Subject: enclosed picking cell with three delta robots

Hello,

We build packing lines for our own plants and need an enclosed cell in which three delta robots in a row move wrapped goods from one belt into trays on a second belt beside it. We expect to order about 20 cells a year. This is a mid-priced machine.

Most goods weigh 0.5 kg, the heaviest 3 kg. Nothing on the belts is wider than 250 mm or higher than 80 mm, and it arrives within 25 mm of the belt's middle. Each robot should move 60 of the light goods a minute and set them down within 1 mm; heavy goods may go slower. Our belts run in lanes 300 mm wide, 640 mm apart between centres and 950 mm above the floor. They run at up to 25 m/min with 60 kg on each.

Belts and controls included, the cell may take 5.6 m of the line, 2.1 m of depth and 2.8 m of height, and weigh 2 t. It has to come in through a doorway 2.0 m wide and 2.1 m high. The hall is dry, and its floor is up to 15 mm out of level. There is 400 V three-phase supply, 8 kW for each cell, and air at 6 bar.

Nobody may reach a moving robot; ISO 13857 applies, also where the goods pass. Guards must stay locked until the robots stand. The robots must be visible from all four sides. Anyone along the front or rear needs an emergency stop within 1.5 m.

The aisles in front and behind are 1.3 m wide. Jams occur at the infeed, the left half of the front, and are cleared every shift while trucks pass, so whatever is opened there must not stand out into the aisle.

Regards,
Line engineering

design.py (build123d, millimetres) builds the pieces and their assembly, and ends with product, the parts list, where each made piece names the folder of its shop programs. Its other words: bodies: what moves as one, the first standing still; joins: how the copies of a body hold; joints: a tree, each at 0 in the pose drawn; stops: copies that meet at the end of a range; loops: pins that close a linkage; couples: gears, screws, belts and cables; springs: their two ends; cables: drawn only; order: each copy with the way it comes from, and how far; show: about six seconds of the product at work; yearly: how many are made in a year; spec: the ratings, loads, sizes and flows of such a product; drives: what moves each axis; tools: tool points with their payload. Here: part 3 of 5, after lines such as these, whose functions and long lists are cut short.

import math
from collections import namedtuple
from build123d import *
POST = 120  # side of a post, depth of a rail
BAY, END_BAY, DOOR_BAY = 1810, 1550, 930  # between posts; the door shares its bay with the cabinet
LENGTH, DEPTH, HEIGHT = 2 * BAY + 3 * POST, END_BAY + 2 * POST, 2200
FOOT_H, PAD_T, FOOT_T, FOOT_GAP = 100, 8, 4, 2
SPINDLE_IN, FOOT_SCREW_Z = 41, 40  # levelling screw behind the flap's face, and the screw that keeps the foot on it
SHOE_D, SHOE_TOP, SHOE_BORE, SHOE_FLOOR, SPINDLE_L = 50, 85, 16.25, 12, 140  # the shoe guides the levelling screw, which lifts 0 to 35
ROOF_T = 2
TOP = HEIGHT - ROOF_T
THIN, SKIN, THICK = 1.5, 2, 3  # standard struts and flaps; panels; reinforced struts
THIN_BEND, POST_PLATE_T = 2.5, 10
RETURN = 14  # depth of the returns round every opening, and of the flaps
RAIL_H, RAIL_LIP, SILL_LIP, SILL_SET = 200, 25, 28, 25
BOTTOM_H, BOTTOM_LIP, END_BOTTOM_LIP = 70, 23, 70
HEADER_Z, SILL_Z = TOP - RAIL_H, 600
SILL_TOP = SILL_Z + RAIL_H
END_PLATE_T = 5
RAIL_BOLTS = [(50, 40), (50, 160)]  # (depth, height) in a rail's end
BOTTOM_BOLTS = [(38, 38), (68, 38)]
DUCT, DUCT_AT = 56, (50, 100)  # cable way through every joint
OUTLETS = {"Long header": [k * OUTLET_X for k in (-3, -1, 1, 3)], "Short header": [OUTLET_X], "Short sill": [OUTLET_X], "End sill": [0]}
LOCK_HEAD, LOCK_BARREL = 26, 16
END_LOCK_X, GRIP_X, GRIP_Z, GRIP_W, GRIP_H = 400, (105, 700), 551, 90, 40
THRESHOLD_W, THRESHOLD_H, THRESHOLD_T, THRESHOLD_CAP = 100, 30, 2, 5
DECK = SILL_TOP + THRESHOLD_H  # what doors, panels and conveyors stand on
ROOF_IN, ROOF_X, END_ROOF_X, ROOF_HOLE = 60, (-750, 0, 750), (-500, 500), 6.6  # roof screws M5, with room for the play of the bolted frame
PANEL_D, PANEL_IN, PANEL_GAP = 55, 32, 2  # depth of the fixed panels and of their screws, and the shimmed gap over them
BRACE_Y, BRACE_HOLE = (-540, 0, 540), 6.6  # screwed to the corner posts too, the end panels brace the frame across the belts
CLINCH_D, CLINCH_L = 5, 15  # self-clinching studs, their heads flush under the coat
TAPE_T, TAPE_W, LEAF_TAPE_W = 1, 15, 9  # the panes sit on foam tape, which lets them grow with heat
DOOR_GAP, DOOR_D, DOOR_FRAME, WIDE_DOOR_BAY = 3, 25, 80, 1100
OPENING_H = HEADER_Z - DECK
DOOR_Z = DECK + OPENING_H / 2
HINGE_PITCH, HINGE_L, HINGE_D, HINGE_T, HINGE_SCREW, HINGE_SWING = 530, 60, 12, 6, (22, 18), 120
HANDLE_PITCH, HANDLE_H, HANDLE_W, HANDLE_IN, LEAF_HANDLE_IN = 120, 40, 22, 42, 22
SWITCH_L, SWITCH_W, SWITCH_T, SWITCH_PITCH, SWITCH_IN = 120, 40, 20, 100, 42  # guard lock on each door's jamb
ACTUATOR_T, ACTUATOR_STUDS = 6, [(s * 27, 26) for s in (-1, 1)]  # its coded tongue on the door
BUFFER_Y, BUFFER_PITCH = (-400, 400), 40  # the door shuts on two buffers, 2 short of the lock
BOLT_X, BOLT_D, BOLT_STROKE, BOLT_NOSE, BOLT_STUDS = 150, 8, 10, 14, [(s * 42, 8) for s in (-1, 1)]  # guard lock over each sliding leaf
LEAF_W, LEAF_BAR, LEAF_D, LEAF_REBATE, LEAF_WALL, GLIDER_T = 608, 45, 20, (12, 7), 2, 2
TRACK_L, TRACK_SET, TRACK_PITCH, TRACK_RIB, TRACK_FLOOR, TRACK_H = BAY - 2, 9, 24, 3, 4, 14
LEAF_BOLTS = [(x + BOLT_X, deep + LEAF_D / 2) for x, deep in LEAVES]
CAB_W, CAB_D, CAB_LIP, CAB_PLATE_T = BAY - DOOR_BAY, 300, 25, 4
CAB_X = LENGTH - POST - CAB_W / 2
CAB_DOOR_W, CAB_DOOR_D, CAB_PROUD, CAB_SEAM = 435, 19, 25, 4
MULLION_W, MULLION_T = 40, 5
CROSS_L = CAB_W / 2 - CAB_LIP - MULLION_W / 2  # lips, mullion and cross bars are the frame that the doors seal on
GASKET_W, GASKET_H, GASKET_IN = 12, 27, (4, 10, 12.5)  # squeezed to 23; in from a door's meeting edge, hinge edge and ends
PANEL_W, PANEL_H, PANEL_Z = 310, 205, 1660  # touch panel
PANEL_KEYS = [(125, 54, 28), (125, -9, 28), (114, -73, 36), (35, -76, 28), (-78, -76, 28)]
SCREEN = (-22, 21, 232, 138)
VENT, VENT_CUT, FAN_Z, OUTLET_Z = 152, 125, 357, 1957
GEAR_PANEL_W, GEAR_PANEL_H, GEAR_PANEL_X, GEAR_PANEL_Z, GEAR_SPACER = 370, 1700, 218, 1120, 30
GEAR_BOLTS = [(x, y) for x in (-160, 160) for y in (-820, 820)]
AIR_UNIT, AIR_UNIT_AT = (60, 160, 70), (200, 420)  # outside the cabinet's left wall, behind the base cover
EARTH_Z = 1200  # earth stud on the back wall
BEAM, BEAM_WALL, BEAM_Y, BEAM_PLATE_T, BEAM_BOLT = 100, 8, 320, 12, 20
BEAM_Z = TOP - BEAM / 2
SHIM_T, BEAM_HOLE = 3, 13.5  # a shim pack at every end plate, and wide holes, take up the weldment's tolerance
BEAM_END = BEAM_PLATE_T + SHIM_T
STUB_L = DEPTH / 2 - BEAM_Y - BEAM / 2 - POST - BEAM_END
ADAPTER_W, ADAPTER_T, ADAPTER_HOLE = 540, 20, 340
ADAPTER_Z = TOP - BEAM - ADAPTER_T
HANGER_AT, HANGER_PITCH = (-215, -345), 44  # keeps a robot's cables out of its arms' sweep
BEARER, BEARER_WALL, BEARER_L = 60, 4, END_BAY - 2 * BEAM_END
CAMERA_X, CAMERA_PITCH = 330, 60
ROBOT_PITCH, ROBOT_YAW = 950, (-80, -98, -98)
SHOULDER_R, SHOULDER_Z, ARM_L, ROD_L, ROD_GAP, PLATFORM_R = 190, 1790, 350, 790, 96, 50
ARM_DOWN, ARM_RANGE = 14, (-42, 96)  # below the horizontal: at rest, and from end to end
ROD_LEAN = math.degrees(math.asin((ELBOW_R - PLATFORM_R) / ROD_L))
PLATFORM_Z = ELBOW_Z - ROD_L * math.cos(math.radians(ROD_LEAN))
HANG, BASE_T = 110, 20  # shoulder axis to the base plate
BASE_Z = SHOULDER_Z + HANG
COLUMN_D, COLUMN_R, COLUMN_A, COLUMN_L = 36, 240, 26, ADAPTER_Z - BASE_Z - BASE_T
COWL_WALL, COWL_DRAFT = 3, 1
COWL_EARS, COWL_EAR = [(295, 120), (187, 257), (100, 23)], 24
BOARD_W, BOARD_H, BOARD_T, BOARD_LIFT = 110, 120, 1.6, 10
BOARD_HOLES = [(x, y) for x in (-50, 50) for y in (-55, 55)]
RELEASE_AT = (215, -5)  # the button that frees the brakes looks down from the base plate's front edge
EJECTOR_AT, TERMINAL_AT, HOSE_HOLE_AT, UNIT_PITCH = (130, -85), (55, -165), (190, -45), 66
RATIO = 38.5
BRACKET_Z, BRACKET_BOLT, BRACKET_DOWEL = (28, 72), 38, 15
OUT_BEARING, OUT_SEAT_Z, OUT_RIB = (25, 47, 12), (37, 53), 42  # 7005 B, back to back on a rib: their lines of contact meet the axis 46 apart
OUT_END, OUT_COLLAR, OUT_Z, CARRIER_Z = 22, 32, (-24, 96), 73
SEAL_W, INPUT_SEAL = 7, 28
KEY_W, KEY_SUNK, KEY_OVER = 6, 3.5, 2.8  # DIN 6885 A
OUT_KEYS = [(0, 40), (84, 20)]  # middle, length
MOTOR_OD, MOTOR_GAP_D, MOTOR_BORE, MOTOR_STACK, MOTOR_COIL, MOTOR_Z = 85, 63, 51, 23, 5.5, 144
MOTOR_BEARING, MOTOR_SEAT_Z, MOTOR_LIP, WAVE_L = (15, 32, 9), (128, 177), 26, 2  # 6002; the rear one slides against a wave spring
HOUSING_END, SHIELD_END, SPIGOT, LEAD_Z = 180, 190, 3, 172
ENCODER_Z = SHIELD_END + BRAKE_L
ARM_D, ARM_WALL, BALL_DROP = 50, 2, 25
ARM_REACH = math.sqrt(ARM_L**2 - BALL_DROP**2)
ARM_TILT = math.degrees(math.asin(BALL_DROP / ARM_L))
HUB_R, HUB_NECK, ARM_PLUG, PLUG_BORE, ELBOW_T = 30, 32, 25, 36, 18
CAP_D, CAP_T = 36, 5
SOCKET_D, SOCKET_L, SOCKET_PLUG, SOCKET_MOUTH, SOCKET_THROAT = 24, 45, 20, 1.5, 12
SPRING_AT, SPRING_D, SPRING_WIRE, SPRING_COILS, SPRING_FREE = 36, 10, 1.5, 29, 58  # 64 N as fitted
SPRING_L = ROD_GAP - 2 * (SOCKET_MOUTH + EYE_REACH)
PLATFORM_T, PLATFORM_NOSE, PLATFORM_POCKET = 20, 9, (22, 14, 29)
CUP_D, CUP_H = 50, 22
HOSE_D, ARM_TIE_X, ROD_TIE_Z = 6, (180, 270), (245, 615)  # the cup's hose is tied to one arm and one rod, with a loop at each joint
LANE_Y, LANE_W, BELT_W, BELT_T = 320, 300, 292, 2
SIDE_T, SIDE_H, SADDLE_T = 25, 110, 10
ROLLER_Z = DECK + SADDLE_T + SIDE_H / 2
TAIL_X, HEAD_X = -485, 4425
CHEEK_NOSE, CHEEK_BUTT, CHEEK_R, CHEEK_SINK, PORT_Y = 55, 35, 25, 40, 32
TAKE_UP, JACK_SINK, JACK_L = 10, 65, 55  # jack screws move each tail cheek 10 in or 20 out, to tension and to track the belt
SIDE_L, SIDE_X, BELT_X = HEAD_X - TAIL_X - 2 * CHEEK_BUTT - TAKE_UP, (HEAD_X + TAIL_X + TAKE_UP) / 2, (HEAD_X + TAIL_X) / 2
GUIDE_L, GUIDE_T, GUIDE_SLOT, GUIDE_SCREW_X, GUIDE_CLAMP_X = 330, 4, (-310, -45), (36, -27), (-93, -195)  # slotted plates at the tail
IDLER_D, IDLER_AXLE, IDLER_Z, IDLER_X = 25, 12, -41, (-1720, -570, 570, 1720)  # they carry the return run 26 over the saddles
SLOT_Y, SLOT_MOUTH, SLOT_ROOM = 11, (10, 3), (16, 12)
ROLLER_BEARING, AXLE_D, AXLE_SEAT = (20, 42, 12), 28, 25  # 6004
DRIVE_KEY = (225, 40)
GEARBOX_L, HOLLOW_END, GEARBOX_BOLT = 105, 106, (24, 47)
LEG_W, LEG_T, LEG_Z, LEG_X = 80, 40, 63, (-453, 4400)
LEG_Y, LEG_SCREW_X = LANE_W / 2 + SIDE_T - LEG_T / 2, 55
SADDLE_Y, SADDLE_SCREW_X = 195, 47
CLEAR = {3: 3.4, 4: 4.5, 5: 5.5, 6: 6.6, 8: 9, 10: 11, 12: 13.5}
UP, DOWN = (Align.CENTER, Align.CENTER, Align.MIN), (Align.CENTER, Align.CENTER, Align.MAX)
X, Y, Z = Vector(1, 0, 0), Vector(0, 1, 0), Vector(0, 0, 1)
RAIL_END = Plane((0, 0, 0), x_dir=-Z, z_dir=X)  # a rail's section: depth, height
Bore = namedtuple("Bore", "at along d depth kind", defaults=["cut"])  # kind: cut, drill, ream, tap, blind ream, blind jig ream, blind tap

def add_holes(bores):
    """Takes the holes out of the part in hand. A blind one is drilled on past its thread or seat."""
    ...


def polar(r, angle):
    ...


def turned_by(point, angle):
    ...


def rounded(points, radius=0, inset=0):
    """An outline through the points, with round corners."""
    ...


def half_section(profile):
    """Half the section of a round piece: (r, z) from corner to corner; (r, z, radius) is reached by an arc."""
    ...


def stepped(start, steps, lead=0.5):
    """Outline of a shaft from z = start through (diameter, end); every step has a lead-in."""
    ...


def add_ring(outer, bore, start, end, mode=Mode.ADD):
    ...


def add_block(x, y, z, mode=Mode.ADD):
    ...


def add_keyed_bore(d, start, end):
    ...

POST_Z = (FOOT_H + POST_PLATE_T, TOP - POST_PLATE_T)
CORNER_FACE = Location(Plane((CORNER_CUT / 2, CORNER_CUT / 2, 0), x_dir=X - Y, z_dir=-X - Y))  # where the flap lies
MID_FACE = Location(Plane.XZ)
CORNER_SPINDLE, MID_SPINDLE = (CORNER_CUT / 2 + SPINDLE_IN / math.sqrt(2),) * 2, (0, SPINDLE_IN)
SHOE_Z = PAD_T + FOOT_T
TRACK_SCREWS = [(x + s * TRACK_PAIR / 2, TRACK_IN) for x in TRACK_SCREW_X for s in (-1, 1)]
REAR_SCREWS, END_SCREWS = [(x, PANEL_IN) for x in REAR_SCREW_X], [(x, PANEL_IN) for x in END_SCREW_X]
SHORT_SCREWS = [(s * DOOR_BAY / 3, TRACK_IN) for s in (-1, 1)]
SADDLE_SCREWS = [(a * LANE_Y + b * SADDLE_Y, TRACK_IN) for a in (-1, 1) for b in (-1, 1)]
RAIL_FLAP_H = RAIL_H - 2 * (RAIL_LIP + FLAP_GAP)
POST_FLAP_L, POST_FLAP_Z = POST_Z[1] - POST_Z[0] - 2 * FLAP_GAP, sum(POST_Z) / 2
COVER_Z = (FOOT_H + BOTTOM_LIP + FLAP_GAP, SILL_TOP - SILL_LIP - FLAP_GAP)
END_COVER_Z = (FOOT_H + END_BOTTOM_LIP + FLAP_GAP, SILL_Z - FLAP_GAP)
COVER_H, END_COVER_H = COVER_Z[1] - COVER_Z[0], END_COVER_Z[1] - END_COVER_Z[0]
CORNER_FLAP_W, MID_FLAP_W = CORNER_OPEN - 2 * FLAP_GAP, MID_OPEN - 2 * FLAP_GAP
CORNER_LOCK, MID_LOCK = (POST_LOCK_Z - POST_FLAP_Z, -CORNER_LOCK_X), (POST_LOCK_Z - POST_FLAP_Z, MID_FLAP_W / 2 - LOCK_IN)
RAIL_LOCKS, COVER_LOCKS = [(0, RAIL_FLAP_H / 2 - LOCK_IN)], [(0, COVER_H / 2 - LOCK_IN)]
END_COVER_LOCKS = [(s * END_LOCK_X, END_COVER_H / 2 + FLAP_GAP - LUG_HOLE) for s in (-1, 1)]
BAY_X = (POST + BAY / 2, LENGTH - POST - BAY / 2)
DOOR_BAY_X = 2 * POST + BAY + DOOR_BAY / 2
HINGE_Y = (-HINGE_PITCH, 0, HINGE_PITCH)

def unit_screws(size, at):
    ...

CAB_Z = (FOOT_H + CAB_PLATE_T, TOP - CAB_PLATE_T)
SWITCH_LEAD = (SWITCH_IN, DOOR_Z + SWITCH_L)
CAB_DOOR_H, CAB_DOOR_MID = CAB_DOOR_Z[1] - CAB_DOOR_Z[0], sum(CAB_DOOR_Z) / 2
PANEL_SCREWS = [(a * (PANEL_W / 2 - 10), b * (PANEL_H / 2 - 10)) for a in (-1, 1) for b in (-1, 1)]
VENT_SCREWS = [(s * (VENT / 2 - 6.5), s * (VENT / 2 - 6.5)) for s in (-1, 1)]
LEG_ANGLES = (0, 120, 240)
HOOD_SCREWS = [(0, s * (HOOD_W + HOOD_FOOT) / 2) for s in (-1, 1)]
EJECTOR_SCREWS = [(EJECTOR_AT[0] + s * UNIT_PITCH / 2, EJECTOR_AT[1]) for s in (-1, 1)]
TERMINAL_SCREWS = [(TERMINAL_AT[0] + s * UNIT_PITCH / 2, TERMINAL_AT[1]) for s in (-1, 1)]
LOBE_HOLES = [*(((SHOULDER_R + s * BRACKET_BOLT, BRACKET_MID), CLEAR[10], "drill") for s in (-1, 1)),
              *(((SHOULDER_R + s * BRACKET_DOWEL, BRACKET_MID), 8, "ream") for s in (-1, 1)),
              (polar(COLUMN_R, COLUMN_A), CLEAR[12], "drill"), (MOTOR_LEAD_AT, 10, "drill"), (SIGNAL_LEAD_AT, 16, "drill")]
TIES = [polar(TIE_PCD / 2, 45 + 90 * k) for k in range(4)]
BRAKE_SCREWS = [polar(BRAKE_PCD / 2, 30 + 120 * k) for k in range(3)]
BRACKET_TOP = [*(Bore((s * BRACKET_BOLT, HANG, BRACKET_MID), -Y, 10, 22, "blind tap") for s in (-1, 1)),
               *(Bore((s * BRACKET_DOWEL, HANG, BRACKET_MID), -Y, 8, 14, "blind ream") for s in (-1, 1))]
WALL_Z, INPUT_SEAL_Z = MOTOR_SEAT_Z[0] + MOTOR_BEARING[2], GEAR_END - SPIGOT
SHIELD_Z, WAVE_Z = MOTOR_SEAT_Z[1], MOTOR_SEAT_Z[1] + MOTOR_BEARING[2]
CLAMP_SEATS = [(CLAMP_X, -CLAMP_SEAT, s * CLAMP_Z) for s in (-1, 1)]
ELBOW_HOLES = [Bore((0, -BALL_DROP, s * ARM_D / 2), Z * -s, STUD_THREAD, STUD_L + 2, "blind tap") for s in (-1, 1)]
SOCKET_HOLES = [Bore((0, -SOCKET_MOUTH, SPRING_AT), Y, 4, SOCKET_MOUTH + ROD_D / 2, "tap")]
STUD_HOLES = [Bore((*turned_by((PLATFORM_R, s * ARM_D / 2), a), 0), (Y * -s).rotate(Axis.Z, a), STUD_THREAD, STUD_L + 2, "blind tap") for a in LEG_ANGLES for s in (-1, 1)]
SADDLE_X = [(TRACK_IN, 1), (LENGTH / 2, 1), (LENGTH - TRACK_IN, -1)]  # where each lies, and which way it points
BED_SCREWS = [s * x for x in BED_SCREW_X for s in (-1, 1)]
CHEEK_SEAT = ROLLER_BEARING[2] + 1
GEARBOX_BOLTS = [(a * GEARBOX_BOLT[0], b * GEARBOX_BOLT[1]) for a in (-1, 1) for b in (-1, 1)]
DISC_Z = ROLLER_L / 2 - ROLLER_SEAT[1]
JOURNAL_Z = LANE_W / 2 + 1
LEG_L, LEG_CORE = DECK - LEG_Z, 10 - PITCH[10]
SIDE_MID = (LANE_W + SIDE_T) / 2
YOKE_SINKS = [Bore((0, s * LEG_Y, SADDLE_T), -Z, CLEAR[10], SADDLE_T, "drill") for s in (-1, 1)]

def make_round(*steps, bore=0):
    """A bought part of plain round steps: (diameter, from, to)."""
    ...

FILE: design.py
def make_hollow_shaft():
    with BuildPart() as shaft:
        add_ring(40, 0, 2, HOLLOW_END)
        add_ring(AXLE_SEAT + 2, 0, CHEEK_SEAT - SIDE_T, 2)  # reaches to the bearing's inner ring
        add_keyed_bore(ROLLER_BEARING[0], CHEEK_SEAT - SIDE_T, HOLLOW_END)
    return shaft.part


def make_levelling_foot():
    with BuildPart() as foot:
        revolve(half_section([(0, 0), (30, 0), (30, 6), (22, 17), (9, 24), (5, 24), (5, LEG_Z + 35), (0, LEG_Z + 35)]), Axis.Z)
    return foot.part


# ---- Bought fittings and controls

def make_flap_lock():
    """Captive lock screw with a square drive."""
    with BuildPart() as lock:
        revolve(half_section([(0, -RETURN - 8), (4, -RETURN - 8), (4, -RETURN), (LOCK_BARREL / 2, -RETURN), (LOCK_BARREL / 2, 0), (LOCK_HEAD / 2, 0), (LOCK_HEAD / 2, 2), (LOCK_HEAD / 2 - 2, 4), (0, 4)]), Axis.Z)
        add_block((-4, 4), (-4, 4), (-4, 4), Mode.SUBTRACT)
    return lock.part


def make_grip():
    with BuildPart() as grip:
        Box(GRIP_W, GRIP_H, 2, align=UP)
        Box(GRIP_W - 6, GRIP_H - 6, 15, align=DOWN)
        barbs = [(s * (GRIP_H / 2 - out), z) for s in (-1, 1) for out, z in ((2.4, -THIN), (3, -THIN - 4))[::s]]
        extrude(Plane.YZ * rounded(barbs), amount=GRIP_H / 2, both=True)
        Box(GRIP_W - 10, GRIP_H - 10, 26, mode=Mode.SUBTRACT)
    return grip.part


def make_tube_cap():
    with BuildPart() as cap:
        Box(THRESHOLD_W, THRESHOLD_H, THRESHOLD_CAP - 0.5, align=UP)
        Box(THRESHOLD_W - 2 * THRESHOLD_T, THRESHOLD_H - 2 * THRESHOLD_T, 12, align=DOWN)
    return cap.part


def make_bush(hole, wall, bore=0):
    """Of rubber, drawn free: 0.6 larger than its hole."""
    return make_round((hole + 0.6, -wall - 3, 0), (hole + 6, 0, 2), bore=bore or hole - 4)


def make_glider():
    with BuildPart() as glider:
        Box(50, GLIDER_T, LEAF_D - 2)
    return glider.part


def make_handle():
    with BuildPart() as handle:
        with BuildSketch(Plane.YZ) as bow:
            Rectangle(HANDLE_PITCH + 20, HANDLE_H, align=(Align.CENTER, Align.MIN))
            fillet(bow.vertices().group_by(Axis.Y)[-1], 20)
            RectangleRounded(HANDLE_PITCH - 20, 2 * HANDLE_H - 24, 10, mode=Mode.SUBTRACT)
        extrude(amount=HANDLE_W / 2, both=True)
        add_holes([Bore((0, s * HANDLE_PITCH / 2, 0), Z, 6, 14) for s in (-1, 1)])
    return handle.part


def make_hinge_leaf(on_door):
    """The pin runs along y through the origin; the leaves lie on z = -HINGE_D / 2."""
    knuckle, low = HINGE_L / 4, -HINGE_D / 2
    with BuildPart() as leaf:
        add_block((HINGE_D + 2, 32) if on_door else (-18, -HINGE_D / 2 - 0.5), (-HINGE_L / 2, HINGE_L / 2), (low, low + HINGE_T))
        for start, end in [(-knuckle, knuckle - 0.3)] if on_door else [(-HINGE_L / 2, -knuckle), (knuckle, HINGE_L / 2)]:
            add(Solid.make_cylinder(HINGE_D / 2, end - start, Plane((0, start, 0), z_dir=Y)))
            add_block((0, HINGE_D + 2) if on_door else (-HINGE_D, 0), (start, end), (low, low + HINGE_T))
            if not on_door:  # the nose that the door swings against
                nose = [turned_by(p, HINGE_SWING) for p in ((0, low + 1), (4, low), (HINGE_D, low), (4, 4))]
                extrude(Plane.XZ.offset(-end) * rounded(nose), amount=end - start, dir=-Y)
        add(Solid.make_cylinder(3.05 if on_door else 3, HINGE_L, Plane((0, -HINGE_L / 2, 0), z_dir=Y)), mode=Mode.SUBTRACT if on_door else Mode.ADD)
        if on_door:
            add_holes([Bore((HINGE_SCREW[0], s * HINGE_SCREW[1], low), Z, CLEAR[5], HINGE_T) for s in (-1, 1)])
    return leaf.part


# On a door's jamb: x runs along it, y into the cell from the row of screws, z across the opening
JAMB_FRONT, DOOR_BACK = DOOR_D + 2 - SWITCH_IN, SKIN - SWITCH_IN


def make_safety_switch():
    """Reads the coded tongue in its slot, and bolts it there until the robots stand."""
    with BuildPart() as switch:
        add_block((-SWITCH_L / 2, SWITCH_L / 2), (JAMB_FRONT, JAMB_FRONT + SWITCH_W), (0, SWITCH_T))
        add_block((-16, 16), (JAMB_FRONT, JAMB_FRONT + 24), (6, 14), Mode.SUBTRACT)
        add_holes([Bore((s * SWITCH_PITCH / 2, 0, 0), Z, CLEAR[5], SWITCH_T) for s in (-1, 1)])
    return switch.part


def make_switch_actuator():
    with BuildPart() as actuator:
        add_block((-35, 35), (DOOR_BACK, DOOR_BACK + ACTUATOR_T), (8, 36))
        add_block((-13, 13), (DOOR_BACK, JAMB_FRONT + 21), (8, 12))
        add_holes([*(Bore((x, DOOR_BACK, z), Y, CLEAR[5], ACTUATOR_T) for x, z in ACTUATOR_STUDS), Bore((0, JAMB_FRONT + 12, 8), Z, 9, 4)])
    return actuator.part


def make_door_buffer():
    with BuildPart() as buffer:
        add_block((-30, 30), (JAMB_FRONT, 10), (0, SWITCH_T))
        add_block((-15, 15), (DOOR_BACK, JAMB_FRONT), (8, SWITCH_T))
        add_holes([Bore((s * BUFFER_PITCH / 2, 0, 0), Z, CLEAR[5], SWITCH_T) for s in (-1, 1)])
    return buffer.part


NOSE_Z, COLLAR_Z = -THICK - TRACK_FLOOR, (10, 14)


def make_leaf_lock():
    """Stands in the header; its nose passes the track, and reads the leaf's coded strike 1 under it."""
    with BuildPart() as lock:
        add_block((-32, 32), (-BOLT_NOSE / 2, 23), (0, 40))
        add_block((-50, 50), (0, 16), (0, 4))
        add_ring(BOLT_NOSE, 0, NOSE_Z, 0)
        add_ring(BOLT_D + 0.1, 0, NOSE_Z, COLLAR_Z[0], Mode.SUBTRACT)
        add_ring(BOLT_D + 3.1, 0, COLLAR_Z[0], COLLAR_Z[1] + BOLT_STROKE, Mode.SUBTRACT)
        add_holes([Bore((*at, 0), Z, CLEAR[5], 4) for at in BOLT_STUDS])
    return lock.part


def make_lock_bolt():
    with BuildPart() as bolt:
        revolve(half_section(stepped(NOSE_Z - BOLT_STROKE, [(BOLT_D, COLLAR_Z[0]), (BOLT_D + 3, COLLAR_Z[1])])), Axis.Z)
    return bolt.part


def make_slotted_shim():
    with BuildPart() as shim:
        Box(24, 24, PANEL_GAP, align=UP)
        add_block((-3, 3), (-12, 3), (0, PANEL_GAP), Mode.SUBTRACT)
    return shim.part


def make_door_gasket():
    """A hollow bulb on a stiff foot, drawn solid and free"""
    w, h = CAB_DOOR_W - sum(GASKET_IN[:2]), CAB_DOOR_H - 2 * GASKET_IN[2]
    with BuildPart() as gasket:
        with BuildSketch():
            RectangleRounded(w, h, 4)
            Rectangle(w - 2 * GASKET_W, h - 2 * GASKET_W, mode=Mode.SUBTRACT)
        extrude(amount=-GASKET_H)
    return gasket.part


def make_ring_terminal():
    with BuildPart() as terminal:
        Cylinder(5, 1, align=UP)
        add_block((-2.5, 2.5), (0, 9), (0, 1))
        add(Solid.make_cylinder(3, 8, Plane((0, 8, 3), z_dir=Y)))
        Hole(2.65)
    return terminal.part


def make_mushroom():
    with BuildPart() as head:
        revolve(half_section([(0, 14), (14, 14), (20, 22), (20, 36), (16, 40), (0, 41)]), Axis.Z)
    return head.part


def make_contact_block(w, h, d):
    """Its ring nut draws the operator against the panel."""
    with BuildPart() as block:
        add_ring(29, 22, -12, 0)
        add_block((-w / 2, w / 2), (-h / 2, h / 2), (-d, -12))
    return block.part


def make_switch_plate():
    with BuildPart() as plate:
        with BuildSketch():
            RectangleRounded(56, 56, 5)
        extrude(amount=6)
        add_ring(22, 0, -12, 0)
    return plate.part


def make_switch_knob():
    with BuildPart() as knob:
        add_ring(44, 0, 6, 16)
        add_block((-6, 6), (-22, 22), (16, 34))
    return knob.part


def make_touch_panel():
    with BuildPart() as panel:
        with BuildSketch():
            RectangleRounded(PANEL_W, PANEL_H, 4)
        extrude(amount=10)
        Box(PANEL_W - 38, PANEL_H - 38, 40, align=DOWN)
        with Locations((*SCREEN[:2], 10)):
            Box(SCREEN[2] + 3, SCREEN[3] + 3, 2, align=DOWN, mode=Mode.SUBTRACT)
        add_holes([Bore((*at, 0), Z, 4, 7) for at in PANEL_SCREWS])
    return panel.part


def make_screen():
    with BuildPart() as screen:
        with Locations((*SCREEN[:2], 8)):
            Box(*SCREEN[2:], 1.5, align=UP)
    return screen.part


def make_panel_keys():
    with BuildPart() as keys:
        for x, y, d in PANEL_KEYS:
            with Locations((x, y, 10)):
                Cylinder(d / 2, 2, align=UP)
                Cylinder(d / 6, 2, align=UP, mode=Mode.SUBTRACT)
    return keys.part


def make_vent(depth):
    """Louvred filter grille; the deep one holds a fan."""
    clear = VENT_CUT - 13
    with BuildPart() as vent:
        Box(VENT, VENT, 8, align=UP)
        Box(VENT_CUT - 1, VENT_CUT - 1, depth, align=DOWN)
        Box(clear, clear, 200, mode=Mode.SUBTRACT)
        with Locations((0, 0, 2)), GridLocations(0, 11, 1, 10):
            Box(clear, 2, 12, rotation=(45, 0, 0))
        if depth > 30:
            with Locations((0, 0, -depth)):
                Cylinder(24, 30, align=UP)
                Box(clear, 6, 4, align=UP)
            with Locations((0, 0, 18 - depth)), PolarLocations(36, 5):
                Box(32, 26, 1.5, rotation=(30, 0, 0))
        add_holes([Bore((*at, 0), Z, 4, 7) for at in VENT_SCREWS])
    return vent.part


TONGUE_Z = -CAB_PROUD - MULLION_T
TONGUE_SQUARE, SQUARE_L = 8, 2.8  # the insert turns the tongue by a square


def make_lock_insert():
    with BuildPart() as insert:
        add_ring(11.9, 0, TONGUE_Z, 3)
        add_ring(16, 0, 4.05, 5.5)
        add_ring(16, 0, TONGUE_Z, -18.05)
        add_ring(11.9, 0, 3, 4.05)
        add_block((-3, 3), (-3, 3), (-3, 5.5), Mode.SUBTRACT)
        with Locations((0, 0, TONGUE_Z)):
            Box(TONGUE_SQUARE, TONGUE_SQUARE, SQUARE_L, align=DOWN)
        add_ring(5, 0, TONGUE_Z - SQUARE_L, TONGUE_Z + 9, Mode.SUBTRACT)
    return insert.part


def make_lock_tongue():
    """Reaches behind the mullion; its ramp draws the door onto its seal."""
    with BuildPart() as tongue:
        add_block((-28, 8), (-8, 8), (TONGUE_Z - 3, TONGUE_Z))
        add_block((-28, -8), (0, 8), (TONGUE_Z - 3, TONGUE_Z), Mode.SUBTRACT)
        extrude(Plane.YZ.offset(-28) * rounded([(0, TONGUE_Z), (11, TONGUE_Z - 5), (11, TONGUE_Z - 8), (0, TONGUE_Z - 3)]), amount=20, dir=X)
        with Locations((0, 0, TONGUE_Z)):
            Box(TONGUE_SQUARE + 0.1, TONGUE_SQUARE + 0.1, 3, align=DOWN, mode=Mode.SUBTRACT)
    return tongue.part


TOWER_Z = [105, 119, 174, 229, 289, 303]  # pole, socket, green, yellow, red, cap


def make_tower_tier(k):
    return make_round((70 if k in (0, 4) else 68, TOWER_Z[k], TOWER_Z[k + 1]))


def make_tower_pole():
    return make_round((16, -ROOF_T - POST_PLATE_T, 0), (60, 0, 6), (28, 6, TOWER_Z[0]), bore=10)


# ---- Where everything goes, and in which order

PLACES, BODIES = {}, {"frame": []}
JOINS, JOINTS, STOPS, LOOPS, COUPLES, SPRINGS, DRIVES, TOOLS, CABLES = ([] for _ in range(9))


def point(frame, *at):
    return [round(v, 3) for v in (frame * Pos(*at)).position]


def heading(frame, way):
    return [round(v, 6) for v in (frame * Pos(way)).position - frame.position]


def facing(at, way):
    return Location(Plane(at, z_dir=way))


def put(piece, at, body="frame"):
    PLACES.setdefault(piece, []).append(at)
    BODIES.setdefault(body, []).append(f"{piece}-{len(PLACES[piece])}")
    return BODIES[body][-1]


def join(kind, first, *others):
    JOINS.extend([other, first, kind] for other in others)


def joint(name, kind, on, moves, frame, axis, **more):
    JOINTS.append({"name": name, "type": kind, "on": on, "moves": moves, "at": point(frame, 0, 0, 0), "axis": heading(frame, axis), **more})


class Steps(list):
    """Steps of assembly. A way is given in the coordinates of what is put."""

    def take(self, copies, frame, way=Z, travel=40):
        self.append({"put": copies, "from": heading(frame, way), "travel": travel})
        return copies

    def one(self, piece, at, way=Z, travel=40, body="frame"):
        return self.take([put(piece, at, body)], at, way, travel)[0]

    def many(self, piece, places, way=Z, travel=40, body="frame"):
        return self.take([put(piece, at, body) for at in places], places[0], way, travel)

    def unit(self, pieces, at, way=Z, travel=40, body="frame"):
        return self.take([put(piece, at, body) for piece in pieces], at, way, travel)

    def screws(self, piece, frame, seats, way=Z, body="frame"):
        return self.many(piece, [frame * facing(at, way) for at in seats], Z, int(piece.rpartition("x")[2]) + 5, body)

    def nuts(self, piece, frame, seats, way=-Z, travel=12, body="frame"):
        return self.many(piece, [frame * facing(at, way) for at in seats], Z, travel, body)

    def studs(self, sheet, t, frame, seats, way=Z, body="frame"):
        """They are pressed in from the sheet's far face."""
        join("press", sheet, *self.many("Clinch stud M5x15", [frame * facing(Vector(at) - way * t, way) for at in seats], -Z, CLINCH_L + 2, body))

    def onward(self, frame, *moves, lift=0):
        """What was put last has further to go until it is in the open; lift takes it up through the open roof."""
        step = self[-1]
        first = [v * step["travel"] for v in step["from"]]
        self[-1] = {"put": step["put"], "path": [first, *(heading(frame, move) for move in moves), *([[0, 0, lift]] if lift else [])]}

    def group(self, steps, frame, *path, **more):
        name = steps[0].get("group") or steps[0]["put"][0]
        name = name.replace("-", " ") + " set"
        moves = [heading(frame, move) for move in path]
        way = {"path": moves} if len(moves) > 1 else {"from": list(Vector(moves[0]).normalized()), "travel": path[0].length}
        self += [{"group": name, "steps": steps}, {"put": ["@" + name], **way, **more}]


ORDER = Steps()
FRONT = Location(Plane.XZ)
RIGHT = Location(Plane((LENGTH, 0, 0), x_dir=Y, z_dir=X))
REAR = Location(Plane((LENGTH, DEPTH, 0), x_dir=-X, z_dir=Y))
LEFT = Location(Plane((0, DEPTH, 0), x_dir=-Y, z_dir=-X))
CORNERS = [Pos(x, y) * Rot(0, 0, 90 * k) for k, (x, y) in enumerate(((0, 0), (LENGTH, 0), (LENGTH, DEPTH), (0, DEPTH)))]
MIDDLES = [Pos(LENGTH / 2, 0), Pos(LENGTH / 2, DEPTH) * Rot(0, 0, 180)]
FLIP, OVER = Rot(0, 0, 180), Rot(180, 0, 0)

DOOR_BAYS = [(FRONT * Pos(BAY_X[1], DOOR_Z), DOOR_BAY), (REAR * Pos(BAY_X[1], DOOR_Z), DOOR_BAY), (REAR * Pos(BAY_X[0], DOOR_Z) * FLIP, WIDE_DOOR_BAY)]
DOOR_NAMES = ("front door", "rear left door", "rear right door")
FLAPS, HINGES = [], {}
SLIDING = FRONT * Pos(BAY_X[0], DOOR_Z)
LEAF_LOCKS = [SLIDING * Location(Plane((x, OPENING_H / 2 + THICK, -deep), x_dir=X, z_dir=Y)) for x, deep in LEAF_BOLTS]
INWARD = 170  # from a wall to where the way up is clear of the headers


def weld_lugs(steps, strut, piece, at, height, locks):
    """Lugs for a flap that is hung later."""
    join("weld", strut, *steps.many("Lock lug", [at * Pos(*lock, -RETURN) for lock in locks], -Z, 2))
    steps.onward(at, Y * -15, Z * 60)
    FLAPS.append((piece, at, height, locks))


def stand_post(at, kind, face, spindle, flap_w, lock, doors=()):
    steps = Steps()
    post = steps.one(f"{kind} post", at)
    join("weld", post, steps.one(f"{kind} plate", at * Pos(0, 0, FOOT_H), -Z), steps.one(f"{kind} plate", at * Pos(0, 0, POST_Z[1])))
    weld_lugs(steps, post, f"{kind} flap", at * face * Pos(0, POST_FLAP_Z) * Rot(0, 0, 90), flap_w, [lock])
    for k in doors:
        places = [DOOR_BAYS[k][0] * Pos((DOOR_GAP - BAY) / 2, y, HINGE_D / 2) for y in HINGE_Y]
        HINGES[k] = [steps.take([put("Hinge post leaf", p), put("Hinge door leaf", p, DOOR_NAMES[k])], p) for p in places]
        join("weld", post, *(pair[0] for pair in HINGES[k]))
    steps.one("Nut M16", at * Pos(*spindle, POST_Z[0]), Z, 20)
    steps.one("Hex bolt M16x140", at * Pos(*spindle, SHOE_Z + SHOE_FLOOR + SPINDLE_L), Z, SPINDLE_L + 5)
    steps.onward(at * face, Z * POST)
    cup = Steps()
    foot = cup.one(f"{kind} foot", at)
    join("weld", foot, cup.one("Foot shoe", at * Pos(*spindle) * Rot(0, 0, -45 if kind == "Corner" else 0), Z, FOOT_H))
    if kind == "Corner":
        join("weld", foot, cup.one("Foot front", at, Z, FOOT_H))
    join("glue", foot, cup.one(f"{kind} pad", at, -Z))
    steps.group(cup, at, Z * -FOOT_H)
    steps.screws("Hex bolt M8x35", at * face, [(0, FOOT_SCREW_Z, 35 + 8 - SPINDLE_IN)])
    ORDER.group(steps, at, Z * 150)


def bolt_joint(end, bolts, inner, outer, plate=None, rise=0):
    """end: x into the frame, y up or down, z from the face of a post along the rail. The teeth of bolt and nut bite through the coat, and bond the struts to earth."""
    up = heading(end, Y)[2]
    past = [Y * rise * up] if rise else []
    ORDER.many("Flange nut M10", [end * Pos(*at, -outer) * OVER for at in bolts], Z, 12)
    ORDER.onward(end, *past, Z * -30, (-X - Z if outer == THIN else -X) * POST)
    ORDER.screws("Flange bolt M10x20", end, [(*at, inner) for at in bolts])
    ORDER.onward(end, *past, Z * 20, -X * POST)
    if plate:
        join("press", plate, ORDER.one("Duct bush", end * Pos(DUCT_AT[0], DUCT_AT[1] * up, inner)))
        ORDER.onward(end, -X * POST)


def bolt_rail(piece, at, bay, walls, flaps=(), locks=()):
    steps, low = Steps(), "bottom" in piece
    rail = steps.one(piece, at)
    ends = [at * Pos(x, 0, 0) * Location(RAIL_END) for x in (-bay / 2, bay / 2 - END_PLATE_T)]
    plates = [steps.one("Bottom plate" if low else "Rail plate", end, Z * s) for end, s in zip(ends, (-1, 1))]
    join("weld", rail, *plates)
    for flap in flaps:
        weld_lugs(steps, rail, *flap)
    for lock in locks:
        steps.studs(rail, THICK, lock, [(*p, 0) for p in BOLT_STUDS])
    if piece in OUTLETS:
        join("press", rail, *steps.many("Outlet bush", [at * Pos(x, DUCT_AT[1], -POST) * OVER for x in OUTLETS[piece]]))
    ORDER.group(steps, at, Z * (POST + 10))
    bolts, plates, rise = (BOTTOM_BOLTS, (None, None), BOTTOM_H) if low else (RAIL_BOLTS, plates, 0)
    bolt_joint(ends[0], bolts, END_PLATE_T, walls[0], plates[0], rise)
    bolt_joint(ends[1] * Pos(0, 0, END_PLATE_T) * OVER, [(d, -h) for d, h in bolts], END_PLATE_T, walls[1], plates[1], rise)


def bolt_bay(wall, middle, bay, size, walls, locks=()):
    at = wall * Pos(middle, 0)
    if size == "End":
        covers = [("End flap", at * Pos(0, SILL_Z + RAIL_H / 2), RAIL_FLAP_H, RAIL_LOCKS), ("End cover", at * Pos(0, sum(END_COVER_Z) / 2), END_COVER_H, END_COVER_LOCKS)]
    else:
        xs = [s * (bay / 2 - END_PLATE_T) / 2 for s in (-1, 1)] if size == "Long" else [0]
        covers = [("Base cover" if size == "Long" else "Door bay cover", at * Pos(x, sum(COVER_Z) / 2), COVER_H, COVER_LOCKS) for x in xs]
    bolt_rail(f"{size} bottom rail", at * Pos(0, FOOT_H), bay, walls)
    bolt_rail(f"{size} sill", at * Pos(0, SILL_Z), bay, walls, covers)
    bolt_rail(f"{size} header", at * Pos(0, HEADER_Z), bay, walls, [(f"{size} flap", at * Pos(0, HEADER_Z + RAIL_H / 2) * FLIP, RAIL_FLAP_H, RAIL_LOCKS)], locks)


# Posts, cabinet and rails
for corner in CORNERS:
    stand_post(corner, "Corner", CORNER_FACE, CORNER_SPINDLE, CORNER_FLAP_W, CORNER_LOCK)
for middle, doors in zip(MIDDLES, ([0], [1, 2])):
    stand_post(middle, "Middle", MID_FACE, MID_SPINDLE, MID_FLAP_W, MID_LOCK, doors)

CABINET = Pos(CAB_X, 0)
GEAR_PANELS = [FRONT * Pos(CAB_X + s * GEAR_PANEL_X, GEAR_PANEL_Z, GEAR_SPACER + 2 * SKIN - CAB_D) for s in (-1, 1)]
steps = Steps()
shell = steps.one("Cabinet shell", CABINET)
EARTH = FRONT * Pos(CAB_X, EARTH_Z, SKIN - CAB_D)
join("weld", shell, *steps.many("Weld spacer", [*(at * Pos(*p, -SKIN - GEAR_SPACER) for at in GEAR_PANELS for p in GEAR_BOLTS), EARTH]))
floor, lid = steps.one("Cabinet plate", CABINET * Pos(0, 0, FOOT_H), -Z), steps.one("Cabinet plate", CABINET * Pos(0, 0, CAB_Z[1]))
join("weld", shell, floor, lid)
mullion = steps.one("Mullion", CABINET, -Y)
join("weld", mullion, floor, lid)
for plate, z in ((floor, CAB_Z[0]), (lid, CAB_Z[1] - CAB_LIP)):
    for bar in steps.many("Cross bar", [CABINET * Pos(x, 0, z) for x in (-MULLION_W / 2 - CROSS_L, MULLION_W / 2)], -Y):
        join("weld", bar, plate, mullion)
AIR_SEAT = CABINET * Location(Plane((-CAB_W / 2, *AIR_UNIT_AT), x_dir=Z, z_dir=-X))
AIR_STUDS = [(y, x) for x, y in unit_screws(AIR_UNIT, (0, 0))]
steps.studs(shell, SKIN, AIR_SEAT, [(*p, 0) for p in AIR_STUDS])
steps.onward(CABINET, X * 100, Y * -CAB_D)
join("press", shell, steps.one("Lead bush", CABINET * facing((-CAB_W / 2, *SWITCH_LEAD), -X)))
steps.screws("Button screw M5x8", CABINET, [(0, ROOF_IN, FOOT_H)], -Z)  # blanks the floor plate's spare hole
steps.one("Air unit", AIR_SEAT)
steps.nuts("Nut M5", AIR_SEAT, [(*p, 3) for p in AIR_STUDS], Z, AIR_UNIT[2])
ORDER.group(steps, CABINET, Y * -(CAB_D + 10))
for z, bolts, wall, rise in ((FOOT_H, BOTTOM_BOLTS, None, BOTTOM_H), (SILL_Z, RAIL_BOLTS, shell, 0), (HEADER_Z, RAIL_BOLTS, shell, -10)):
    bolt_joint(FRONT * Pos(LENGTH - POST, z) * Location(RAIL_END) * OVER, [(d, -h) for d, h in bolts], SKIN, THIN, wall, rise)

bolt_bay(FRONT, DOOR_BAY_X, DOOR_BAY, "Short", (THICK, SKIN))
bolt_bay(FRONT, BAY_X[0], BAY, "Long", (THIN, THICK), LEAF_LOCKS)
bolt_bay(RIGHT, DEPTH / 2, END_BAY, "End", (THIN, THIN))
bolt_bay(LEFT, DEPTH / 2, END_BAY, "End", (THIN, THIN))
bolt_bay(REAR, BAY_X[0], BAY, "Long", (THIN, THICK))
bolt_bay(REAR, BAY_X[1], BAY, "Long", (THICK, THIN))

# Bearer and robot beams
CENTRE = Pos(LENGTH / 2, DEPTH / 2)
ROBOTS = [CENTRE * Pos((k - 1) * ROBOT_PITCH, 0) * Rot(0, 0, yaw) for k, yaw in enumerate(ROBOT_YAW)]


def post_seats(z):
    return [middle * Location(Plane((0, POST + SHIM_T, z), x_dir=Z, z_dir=Y)) for middle in MIDDLES]


def bolt_plates(seats):
    for seat in seats:
        ORDER.one("Beam shim", seat * Pos(0, 0, -SHIM_T), Y, BEAM + 10)
        ORDER.screws("Flange bolt M10x20", seat, [(s * BEAM_BOLT, 0, -SHIM_T - THICK) for s in (-1, 1)], -Z)


steps, seats = Steps(), post_seats(DECK - BEARER / 2)
join("weld", steps.one("Bearer", CENTRE * Pos(0, 0, DECK - BEARER / 2) * Rot(0, 0, 90)), *(steps.one("Beam plate", seat, -Z) for seat in seats))
ORDER.group(steps, CENTRE, X * 150)
bolt_plates(seats)

steps, seats = Steps(), post_seats(BEAM_Z)
beams = steps.many("Robot beam", [CENTRE * Pos(0, s * BEAM_Y, BEAM_Z) for s in (-1, 1)])
for adapter in steps.many("Adapter plate", [Pos(robot.position) * Pos(0, 0, ADAPTER_Z) for robot in ROBOTS], -Z):
    join("weld", adapter, *beams)
for beam, middle, seat in zip(beams, MIDDLES, seats):
    stub = steps.one("Beam stub", middle * Pos(0, POST + BEAM_END + STUB_L / 2, BEAM_Z) * Rot(0, 0, 90), -X)
    join("weld", stub, beam, steps.one("Beam plate", seat, -Z))
for beam, y in zip(beams, (-BEAM_Y, BEAM_Y)):
    ends = [CENTRE * Location(Plane((s * (LENGTH / 2 - POST - SHIM_T), y, BEAM_Z), x_dir=Y * -s, z_dir=X * -s)) for s in (-1, 1)]
    join("weld", beam, *(steps.one("Beam plate", end, -Z) for end in ends))
    seats += ends
ORDER.group(steps, CENTRE, Z * 150)
bolt_plates(seats)
CAMERA = Pos(CAMERA_X, DEPTH / 2 - BEAM_Y, TOP - BEAM) * OVER
ORDER.one("Camera", CAMERA)
ORDER.screws("Socket screw M5x10", CAMERA, [(s * CAMERA_PITCH / 2, 0, 3) for s in (-1, 1)])


def fit_bearing(steps, size, at, way, body, shaft):
    inner, outer = steps.take([put(f"Bearing {size} inner", at, body), put(f"Bearing {size} outer", at)], at, way, 60)
    join("press", shaft, inner)
    return outer


def key_seat(d, middle):
    return Location(Plane((0, d / 2 - KEY_SUNK, middle), x_dir=Z, z_dir=Y))


def build_drive(leg, tag):
    """Bracket, output shaft, gear set, motor, brake and encoder of one shoulder."""
    at = leg * Location(Plane((SHOULDER_R, 0, SHOULDER_Z), x_dir=-X, z_dir=Y))
    out, arm, rotor = at * Rot(0, 0, ARM_DOWN - ARM_TILT), f"arm {tag}", f"rotor {tag}"
    steps, shaft_steps, motor_steps, rotor_steps = Steps(), Steps(), Steps(), Steps()
    bracket = steps.one("Drive bracket", at)
    for pin, hole in zip(("Dowel 8x24", "Diamond pin"), BRACKET_TOP[2:]):
        join("press", bracket, steps.one(pin, at * Location(Plane(Vector(hole.at) - Y * hole.depth, x_dir=X, z_dir=Y))))
    shaft = shaft_steps.one("Output shaft", out, body=arm)
    outboard = fit_bearing(shaft_steps, 7005, at * Pos(0, 0, OUT_SEAT_Z[0]), Z, arm, shaft)
    steps.group(shaft_steps, at, Z * -80)
    join("press", bracket, outboard, fit_bearing(steps, 7005, at * Pos(0, 0, OUT_SEAT_Z[1]), Z, arm, shaft))
    steps.one("Bearing nut", out, Z, 40, arm)
    join("press", bracket, steps.one("Shaft seal", at * Pos(0, 0, BRACKET_Z[0] + 1), -Z, 65))
    for middle, length in OUT_KEYS:
        join("press", shaft, steps.one(f"Key 6x{length}", out * key_seat(OUT_END, middle), Z, 10, arm))
    _, carrier = steps.take([put("Gear ring", at), put("Gear carrier", out, arm)], at)
    join("press", shaft, carrier)
    housing = motor_steps.one("Motor housing", at)
    stator, _ = motor_steps.unit(["Stator", "Windings"], at * Pos(0, 0, MOTOR_Z), Z, 50)
    spindle = rotor_steps.one("Rotor shaft", at, body=rotor)
    magnets = rotor_steps.one("Rotor", at, Z, 105, rotor)
    join("glue", housing, stator)
    join("glue", spindle, magnets)
    join("press", housing, fit_bearing(motor_steps, 6002, at * Pos(0, 0, MOTOR_SEAT_Z[0]), Z, rotor, spindle))
    fit_bearing(rotor_steps, 6002, at * Pos(0, 0, MOTOR_SEAT_Z[1]), Z, rotor, spindle)
    motor_steps.group(rotor_steps, at, Z * 80)
    motor_steps.one("Wave spring", at * Pos(0, 0, WAVE_Z), Z, 60)
    motor_steps.one("End shield", at, Z, 65)
    join("press", housing, motor_steps.one("Input seal", at * Pos(0, 0, INPUT_SEAL_Z + SEAL_W) * OVER, Z, 30))
    sun = motor_steps.one("Gear sun", at, -Z, 20, rotor)
    join("press", spindle, sun)
    steps.group(motor_steps, at, Z * 25)
    steps.screws("Socket screw M6x130", at, [(*p, SHIELD_END) for p in TIES])
    brake, encoder = at * Pos(0, 0, SHIELD_END), at * Pos(0, 0, ENCODER_Z)
    steps.take([put("Brake body", brake), put("Brake disc", brake, rotor)], at, Z, 50)
    join("glue", spindle, steps.take([put("Encoder case", encoder), put("Encoder hub", encoder, rotor)], at, Z, 20)[1])
    steps.screws("Socket screw M4x40", encoder, [(*p, 2) for p in BRAKE_SCREWS])
    joint(f"shoulder {tag}", "hinge", "frame", arm, at, Z, range=[limit - ARM_DOWN for limit in ARM_RANGE])
    joint(rotor, "hinge", "frame", rotor, at * Pos(0, 0, MOTOR_Z), Z)
    COUPLES.append({"follows": rotor, "drive": f"shoulder {tag}", "ratio": RATIO, "between": [sun, carrier], "unit": True})
    DRIVES.append({"joint": f"shoulder {tag}", "by": [stator, magnets], "rated": 85, "peak": 150, "speed": 700, "brake": True})
    return steps


def arm_frame(leg):
    return leg * Location(Plane((SHOULDER_R, 0, SHOULDER_Z), x_dir=X, z_dir=-Y)) * Rot(0, 0, ARM_TILT - ARM_DOWN)


def pair_frame(leg):
    return leg * Pos(PLATFORM_R, 0, PLATFORM_Z) * Rot(0, ROD_LEAN, 0)


def fit_arm(leg, body):
    """Hub and elbow are bonded in a jig, by the bore and the two balls, which sets them parallel and 350 apart."""
    at, steps = arm_frame(leg), Steps()
    hub, elbow = steps.one("Arm hub", at, body=body), at * Pos(ARM_REACH, 0, 0)
    tube = steps.one("Arm tube", at * Pos(HUB_NECK, 0, 0) * Rot(0, 90, 0), Z, 30, body)
    join("glue", tube, hub, steps.one("Elbow", elbow, X, 30, body))
    for hole in ELBOW_HOLES:
        steps.one("Ball stud", elbow * facing(hole.at, -hole.along), Z, 15, body)
    ORDER.group(steps, at, Z * (ARM_D + 2))
    cap = at * Pos(0, 0, ARM_D / 2)
    ORDER.one("Hub cap", cap, Z, 10, body)
    ORDER.screws("Socket screw M8x20", cap, [(0, 0, CAP_T)], Z, body)
    ORDER.screws("Socket screw M8x30", at, CLAMP_SEATS, -Y, body)
    ORDER.onward(at, Y * -HANG)
    join("clamp", f"Output shaft-{len(PLACES['Arm hub'])}", hub)


def fit_rod(at, body):
    """Both sockets are bonded on the two balls of a jig, which sets their distance and turns their mouths alike."""
    steps = Steps()
    tube = steps.one("Rod tube", at * Pos(0, 0, SOCKET_L), body=body)
    for end in (at, at * Pos(0, 0, ROD_L) * Rot(0, 180, 0)):
        socket = steps.one("Socket", end, -Z, 25, body)
        join("glue", tube, socket)
        join("press", socket, steps.one("Liner", end * Rot(90, 0, 0), Z, 10, body))
        steps.one("Spring anchor", end * facing(SOCKET_HOLES[0].at, -Y), Z, 10, body)
    ORDER.group(steps, at, Y * 12)


def tie_hose(link, body, places):
    ties = [put(f"{link} tie", at, body) for at in places]
    join("tie", next(copy for copy in BODIES[body] if copy.startswith(f"{link} tube")), *ties)
    ORDER.append({"put": ties, "in_place": "tied"})


def hang_robot(robot, n):
    legs, top, steps = [robot * Rot(0, 0, a) for a in LEG_ANGLES], robot * Pos(0, 0, BASE_Z + BASE_T), Steps()
    steps.one("Base plate", robot * Pos(0, 0, BASE_Z))
    posts = [polar(COLUMN_R, COLUMN_A + a) for a in LEG_ANGLES]
    steps.many("Column", [top * Pos(*p) for p in posts])
    steps.screws("Socket screw M12x40", top, [(*p, -BASE_T) for p in posts], -Z)
    for leg, letter in zip(legs, "abc"):
        steps.group(build_drive(leg, f"{n}{letter}"), leg, Z * -30)
        steps.screws("Socket screw M10x40", leg, [(*p, BASE_Z + BASE_T) for p, _, _ in LOBE_HOLES[:2]])
        steps.one("Cowling", leg * Pos(0, 0, BASE_Z), -Z, 210)
        steps.screws("Socket screw M5x12", leg, [(*p, BASE_Z - COWL_WALL) for p in COWL_EARS], -Z)
        steps.onward(leg, Z * -210)
    steps.many("Standoff", [top * Pos(*p) for p in BOARD_HOLES])
    steps.one("Brake board", top * Pos(0, 0, BOARD_LIFT))
    steps.screws("Socket screw M3x6", top, [(*p, BOARD_LIFT + BOARD_T) for p in BOARD_HOLES])
    steps.one("Board hood", top, Z, 50)
    steps.screws("Button screw M5x10", top, [(*p, THIN) for p in HOOD_SCREWS])
    steps.one("Release button", top * Pos(*RELEASE_AT, -BASE_T) * OVER)
    steps.one("Lock nut", top * Pos(*RELEASE_AT) * OVER, -Z, 20)
    steps.one("Vacuum ejector", top * Pos(*EJECTOR_AT))
    steps.one("Motor terminal", top * Pos(*TERMINAL_AT))
    steps.screws("Socket screw M5x10", top, [(*p, 3) for p in EJECTOR_SCREWS + TERMINAL_SCREWS])
    ORDER.group(steps, robot, Z * -300)
    ORDER.screws("Socket screw M12x40", robot, [(*p, ADAPTER_Z + ADAPTER_T) for p in posts])
    HANGERS.append(Pos(robot.position) * Pos(*HANGER_AT, ADAPTER_Z) * OVER)
    ORDER.one("Cable hanger", HANGERS[-1])
    ORDER.screws("Socket screw M5x12", HANGERS[-1], [(s * HANGER_PITCH / 2, 0, 3) for s in (-1, 1)])
    for leg, letter in zip(legs, "abc"):
        fit_arm(leg, f"arm {n}{letter}")
    centre, steps, carrier = robot * Pos(0, 0, PLATFORM_Z), Steps(), f"platform {n}"
    platform = steps.one("Platform", centre, body=carrier)
    for hole in STUD_HOLES:
        steps.one("Ball stud", centre * facing(hole.at, -hole.along), Z, 15, carrier)
    steps.unit(["Cup fitting", "Suction cup"], centre * Pos(0, 0, -PLATFORM_T / 2), -Z, 10, carrier)
    steps.one("Hose fitting", centre * Pos(0, 0, PLATFORM_T / 2), Z, 10, carrier)
    ORDER.group(steps, centre, Z * -50)
    TOOLS.append({"on": platform, "at": point(centre, 0, 0, -PLATFORM_T / 2 - CUP_H), "payload_kg": 3})  # the cup holds 157 N: 3 kg at 8 m/s2, 0.5 kg at 70
    for leg, letter in zip(legs, "abc"):
        pair, rods = pair_frame(leg), [f"rod {n}{letter}{k}" for k in (1, 2)]
        for rod, turn in zip(rods, (0, 180)):
            at = pair * Rot(0, 0, turn) * Pos(0, ROD_GAP / 2, 0)
            fit_rod(at, rod)
            joint(rod.replace("rod", "elbow"), "ball", f"arm {n}{letter}", rod, Pos((at * Pos(0, 0, ROD_L)).position), Z, range=BALL_RANGE)
            if rod == f"rod {n}a1":
                joint(f"wrist {n}", "ball", rod, carrier, Pos(at.position), Z, range=BALL_RANGE)
            else:
                LOOPS.append({"between": [rod, carrier], "type": "ball", "at": point(at, 0, 0, 0)})
        for z in (SPRING_AT, ROD_L - SPRING_AT):
            at = pair * Pos(0, SPRING_L / 2, z) * Rot(90, 0, 0)
            SPRINGS.append({"copy": ORDER.one("Rod spring", at, X, 20), "from": [rods[0], point(at, 0, 0, 0)], "to": [rods[1], point(at, 0, 0, SPRING_L)]})
    tie_hose("Arm", f"arm {n}a", [arm_frame(robot) * Location(Plane((x, 0, 0), x_dir=Z, z_dir=-X)) for x in ARM_TIE_X])
    tie_hose("Rod", f"rod {n}a2", [pair_frame(robot) * Pos(0, -ROD_GAP / 2, z) * Rot(0, 0, 90) for z in ROD_TIE_Z])


HANGERS = []
BALL_RANGE = {"tilt": [-90, 90], "lean": [-90, 90], "turn": [-40, 40]}
for n, robot in enumerate(ROBOTS, 1):
    hang_robot(robot, n)


# Thresholds and conveyors
def on_flange(row, y):
    return [(x, y, -deep) for x, deep in row]


def lay_threshold(size, wall, middle, bay, row):
    at, steps = wall * Pos(middle, SILL_TOP), Steps()
    tube = steps.one(f"{size} threshold", at)
    for s in (-1, 1):
        join("press", tube, steps.one("Tube cap", at * Location(Plane((s * (bay / 2 - THRESHOLD_CAP), THRESHOLD_H / 2, -THRESHOLD_W / 2), x_dir=Z, z_dir=X * s)), Z, 15))
    steps.many("Spacer sleeve", [at * facing(seat, Y) for seat in on_flange(row, THRESHOLD_T)])
    ORDER.group(steps, at, Z * (THRESHOLD_W + 10))
    return at


lay_threshold("Long", FRONT, BAY_X[0], BAY, TRACK_SCREWS[::2])
ORDER.screws("Button screw M5x35", lay_threshold("Short", FRONT, DOOR_BAY_X, DOOR_BAY, SHORT_SCREWS), on_flange(SHORT_SCREWS, THRESHOLD_H), Y)
for x, row in zip(BAY_X, (REAR_SCREWS[:2], REAR_SCREWS[2:])):
    ORDER.screws("Button screw M5x35", lay_threshold("Long", REAR, x, BAY, TRACK_SCREWS[::2] + row), on_flange(TRACK_SCREWS[::2], THRESHOLD_H), Y)
for wall in (LEFT, RIGHT):
    lay_threshold("End", wall, DEPTH / 2, END_BAY, END_SCREWS + SADDLE_SCREWS)


def build_roller(at, axle_piece, body):
    steps = Steps()
    axle = steps.one(axle_piece, at, body=body)
    first = steps.one("Roller disc", at * OVER * Pos(0, 0, DISC_Z), Z, 35, body)
    shell = steps.one("Roller shell", at, Z, 400, body)
    second = steps.one("Roller disc", at * Pos(0, 0, DISC_Z), Z, 130, body)
    join("press", axle, first, second)
    join("press", shell, first, second)
    rings = [fit_bearing(steps, 6004, at * side * Pos(0, 0, JOURNAL_Z), Z, body, axle) for side in (Pos(), OVER)]
    for ring, side in zip(rings, (Pos(), OVER)):
        piece = "Tail cheek" if axle_piece == "Tail axle" else "Drive cheek" if ring == rings[0] else "Cheek"
        join("press", steps.one(piece, at * side * Pos(0, 0, LANE_W / 2), Z, 110), ring)
    return steps, axle, shell


def build_conveyor(y, name):
    lane, steps = Pos(0, y, ROLLER_Z), Steps()
    middle, idlers = lane * Pos(SIDE_X, 0, 0), [lane * Pos(BELT_X + x, 0, IDLER_Z) * Location(Plane.XZ) for x in IDLER_X]
    steps.many("Slider bed", [middle, middle * FLIP])
    for piece, s in (("Front side", -1), ("Rear side", 1)):
        steps.one(piece, middle * Pos(0, s * LANE_W / 2, 0), Y * s)
        steps.nuts("Nut M5", middle, [(x, s * (LANE_W / 2 - THICK), SLOT_Y) for x in BED_SCREWS], Y * -s)
        steps.onward(middle, Z * -SIDE_H)
        steps.screws("Socket screw M5x25", middle, [(x, s * (LANE_W / 2 + SIDE_T - SLOT_ROOM[1]), SLOT_Y) for x in BED_SCREWS], Y * s)
        if s < 0:
            rollers = [steps.take([put("Return axle", at), put("Return roller", at, f"{name} return {k}")], at, -Z)[1] for k, at in enumerate(idlers, 1)]
        steps.screws("Button screw M6x35", lane, [(BELT_X + x, s * (LANE_W / 2 + SIDE_T), IDLER_Z) for x in IDLER_X], Y * s)
        for x in GUIDE_CLAMP_X[::-1]:
            steps.one("Slot nut", lane * Location(Plane((TAIL_X - x, s * (LANE_W / 2 + SIDE_T), SLOT_Y), x_dir=X, z_dir=Y * s)), -X, -x)
    head, tail, shells = lane * Pos(HEAD_X, 0, 0) * Location(Plane.XZ), lane * Pos(TAIL_X, 0, 0) * Location(Plane.XZ) * FLIP, []
    for at, piece, body, screw, seat in ((tail, "Tail axle", f"{name} tail", f"M10x{JACK_L}", JACK_L - CHEEK_BUTT - TAKE_UP), (head, "Drive axle", name, "M8x70", CHEEK_NOSE - CHEEK_SINK)):
        roller, axle, shell = build_roller(at, piece, body)
        steps.group(roller, at, X * 120)
        steps.screws(f"Socket screw {screw}", at, [(seat, a * PORT_Y, b * SIDE_MID) for a in (-1, 1) for b in (-1, 1)], X)
        joint(body, "hinge", "frame", body, at, -Z)
        shells.append(shell)
    for s in (-1, 1):
        at, face = lane * Location(Plane((TAIL_X, s * (LANE_W / 2 + SIDE_T) - GUIDE_T * (s < 0), 0), x_dir=-X, z_dir=Y)), GUIDE_T * (s > 0)
        steps.one("Take-up plate", at, Z * s)
        steps.screws("Button screw M6x16", at, [(x, SLOT_Y, face) for x in GUIDE_SCREW_X], Z * s)
        steps.screws("Socket screw M8x12", at, [(x, SLOT_Y, face) for x in GUIDE_CLAMP_X], Z * s)
    belt = put("Belt", lane * Pos(BELT_X, 0, 0))
    steps.append({"put": [belt], "in_place": "wound"})  # spliced endless on the conveyor, then stretched by the jack screws
    for k, (at, roller) in enumerate(zip(idlers, rollers), 1):
        joint(f"{name} return {k}", "hinge", "frame", f"{name} return {k}", at, -Z)
        COUPLES.append({"follows": f"{name} return {k}", "drive": name, "between": [roller, shell], "belt": belt, "crossed": True})
    join("press", axle, steps.one("Key 6x40", head * key_seat(ROLLER_BEARING[0], DRIVE_KEY[0]), Z, 10, name))
    flange = head * Pos(0, 0, LANE_W / 2 + SIDE_T)
    case, _, output = steps.take([put("Gearmotor", flange), put("Fan cowl", flange), put("Hollow shaft", flange, name)], flange, Z, 125)
    steps.one("Hub cap", flange * Pos(0, 0, HOLLOW_END), Z, 10, name)
    steps.screws("Socket screw M8x20", flange, [(0, 0, HOLLOW_END + CAP_T)], Z, name)
    steps.screws("Socket screw M6x120", flange, [(*p, GEARBOX_L) for p in GEARBOX_BOLTS])
    saddles = [Pos(x, y, DECK) * Rot(0, 0, 90 - 90 * s) for x, s in SADDLE_X]
    steps.many("Saddle", saddles, -Z)
    for saddle in saddles:
        steps.screws("Socket screw M6x20", saddle, [(SADDLE_SCREW_X, s * SIDE_MID, 0) for s in (-1, 1)], -Z)
    ORDER.group(steps, lane, Z * 20, X * (LENGTH + 600))
    for saddle, screw in zip(saddles, ("Socket screw M5x45", "Socket screw M5x16", "Socket screw M5x45")):
        ORDER.screws(screw, saddle, [(0, s * SADDLE_Y, SADDLE_T) for s in (-1, 1)])
    for x, turn in zip(LEG_X, (0, 180)):
        at, stand = Pos(x, y, DECK) * Rot(0, 0, turn), Steps()
        stand.one("Leg yoke", at)
        stand.many("Leg", [at * Pos(0, s * LEG_Y, -LEG_L) for s in (-1, 1)], -Z)
        stand.screws("Sunk screw M10x30", at, [hole.at for hole in YOKE_SINKS])
        stand.many("Levelling foot", [at * Pos(0, s * LEG_Y, -DECK) for s in (-1, 1)], -Z)
        ORDER.group(stand, at, X * -200)
        ORDER.screws("Socket screw M6x20", at, [(LEG_SCREW_X, s * SIDE_MID, 0) for s in (-1, 1)], -Z)
    COUPLES.append({"follows": f"{name} tail", "drive": name, "between": shells, "belt": belt})
    DRIVES.append({"joint": name, "by": [case, output], "rated": 30, "peak": 50, "speed": 560, "brake": False})


LANES = {"goods belt": DEPTH / 2 - LANE_Y, "tray belt": DEPTH / 2 + LANE_Y}
for name, y in LANES.items():
    build_conveyor(y, name)


# Panels and guard doors
def screw_panel(at, row):
    ORDER.screws("Button screw M5x35", at, on_flange(row, SKIN), Y)
    ORDER.onward(at, Y * 200, Z * -INWARD, lift=HEIGHT)
    ORDER.many("Slotted shim", [at * Location(Plane(seat, x_dir=X, z_dir=Y)) for seat in on_flange(row, OPENING_H - PANEL_GAP)], Y, INWARD)
    ORDER.onward(at, lift=HEIGHT)
    ORDER.screws("Button screw M5x10", at, on_flange(row, OPENING_H - PANEL_GAP - SKIN), -Y)
    ORDER.onward(at, Z * -INWARD, lift=HEIGHT)


def brace_post(at, side):
    """Screws an end panel's side to its post, over shims; the nuts go in behind the post's flap."""
    seats = [at * Location(Plane((side * (END_BAY / 2 - PANEL_GAP), y, -PANEL_IN), x_dir=Y * -side, z_dir=X * side)) for y in BRACE_Y]
    ORDER.many("Slotted shim", seats, Y, PANEL_D)
    ORDER.onward(seats[0], Z * -200, Y * INWARD, lift=HEIGHT)
    ORDER.many("Nut M5", [seat * Pos(0, 0, PANEL_GAP + THIN) for seat in seats], Z, POST / 2)
    ORDER.onward(seats[0], (Z - Y) * POST)
    ORDER.many("Button screw M5x12", [seat * Pos(0, 0, -SKIN) * OVER for seat in seats], Z, 200)
    ORDER.onward(seats[0], Y * INWARD, lift=HEIGHT)


def fit_pane(steps, piece, at, seats, travel, body="frame"):
    tape = steps.one(f"{piece} tape", at, -Z, travel, body)
    join("glue", tape, *seats, steps.one(piece, at * Pos(0, 0, -TAPE_T), -Z, travel, body))
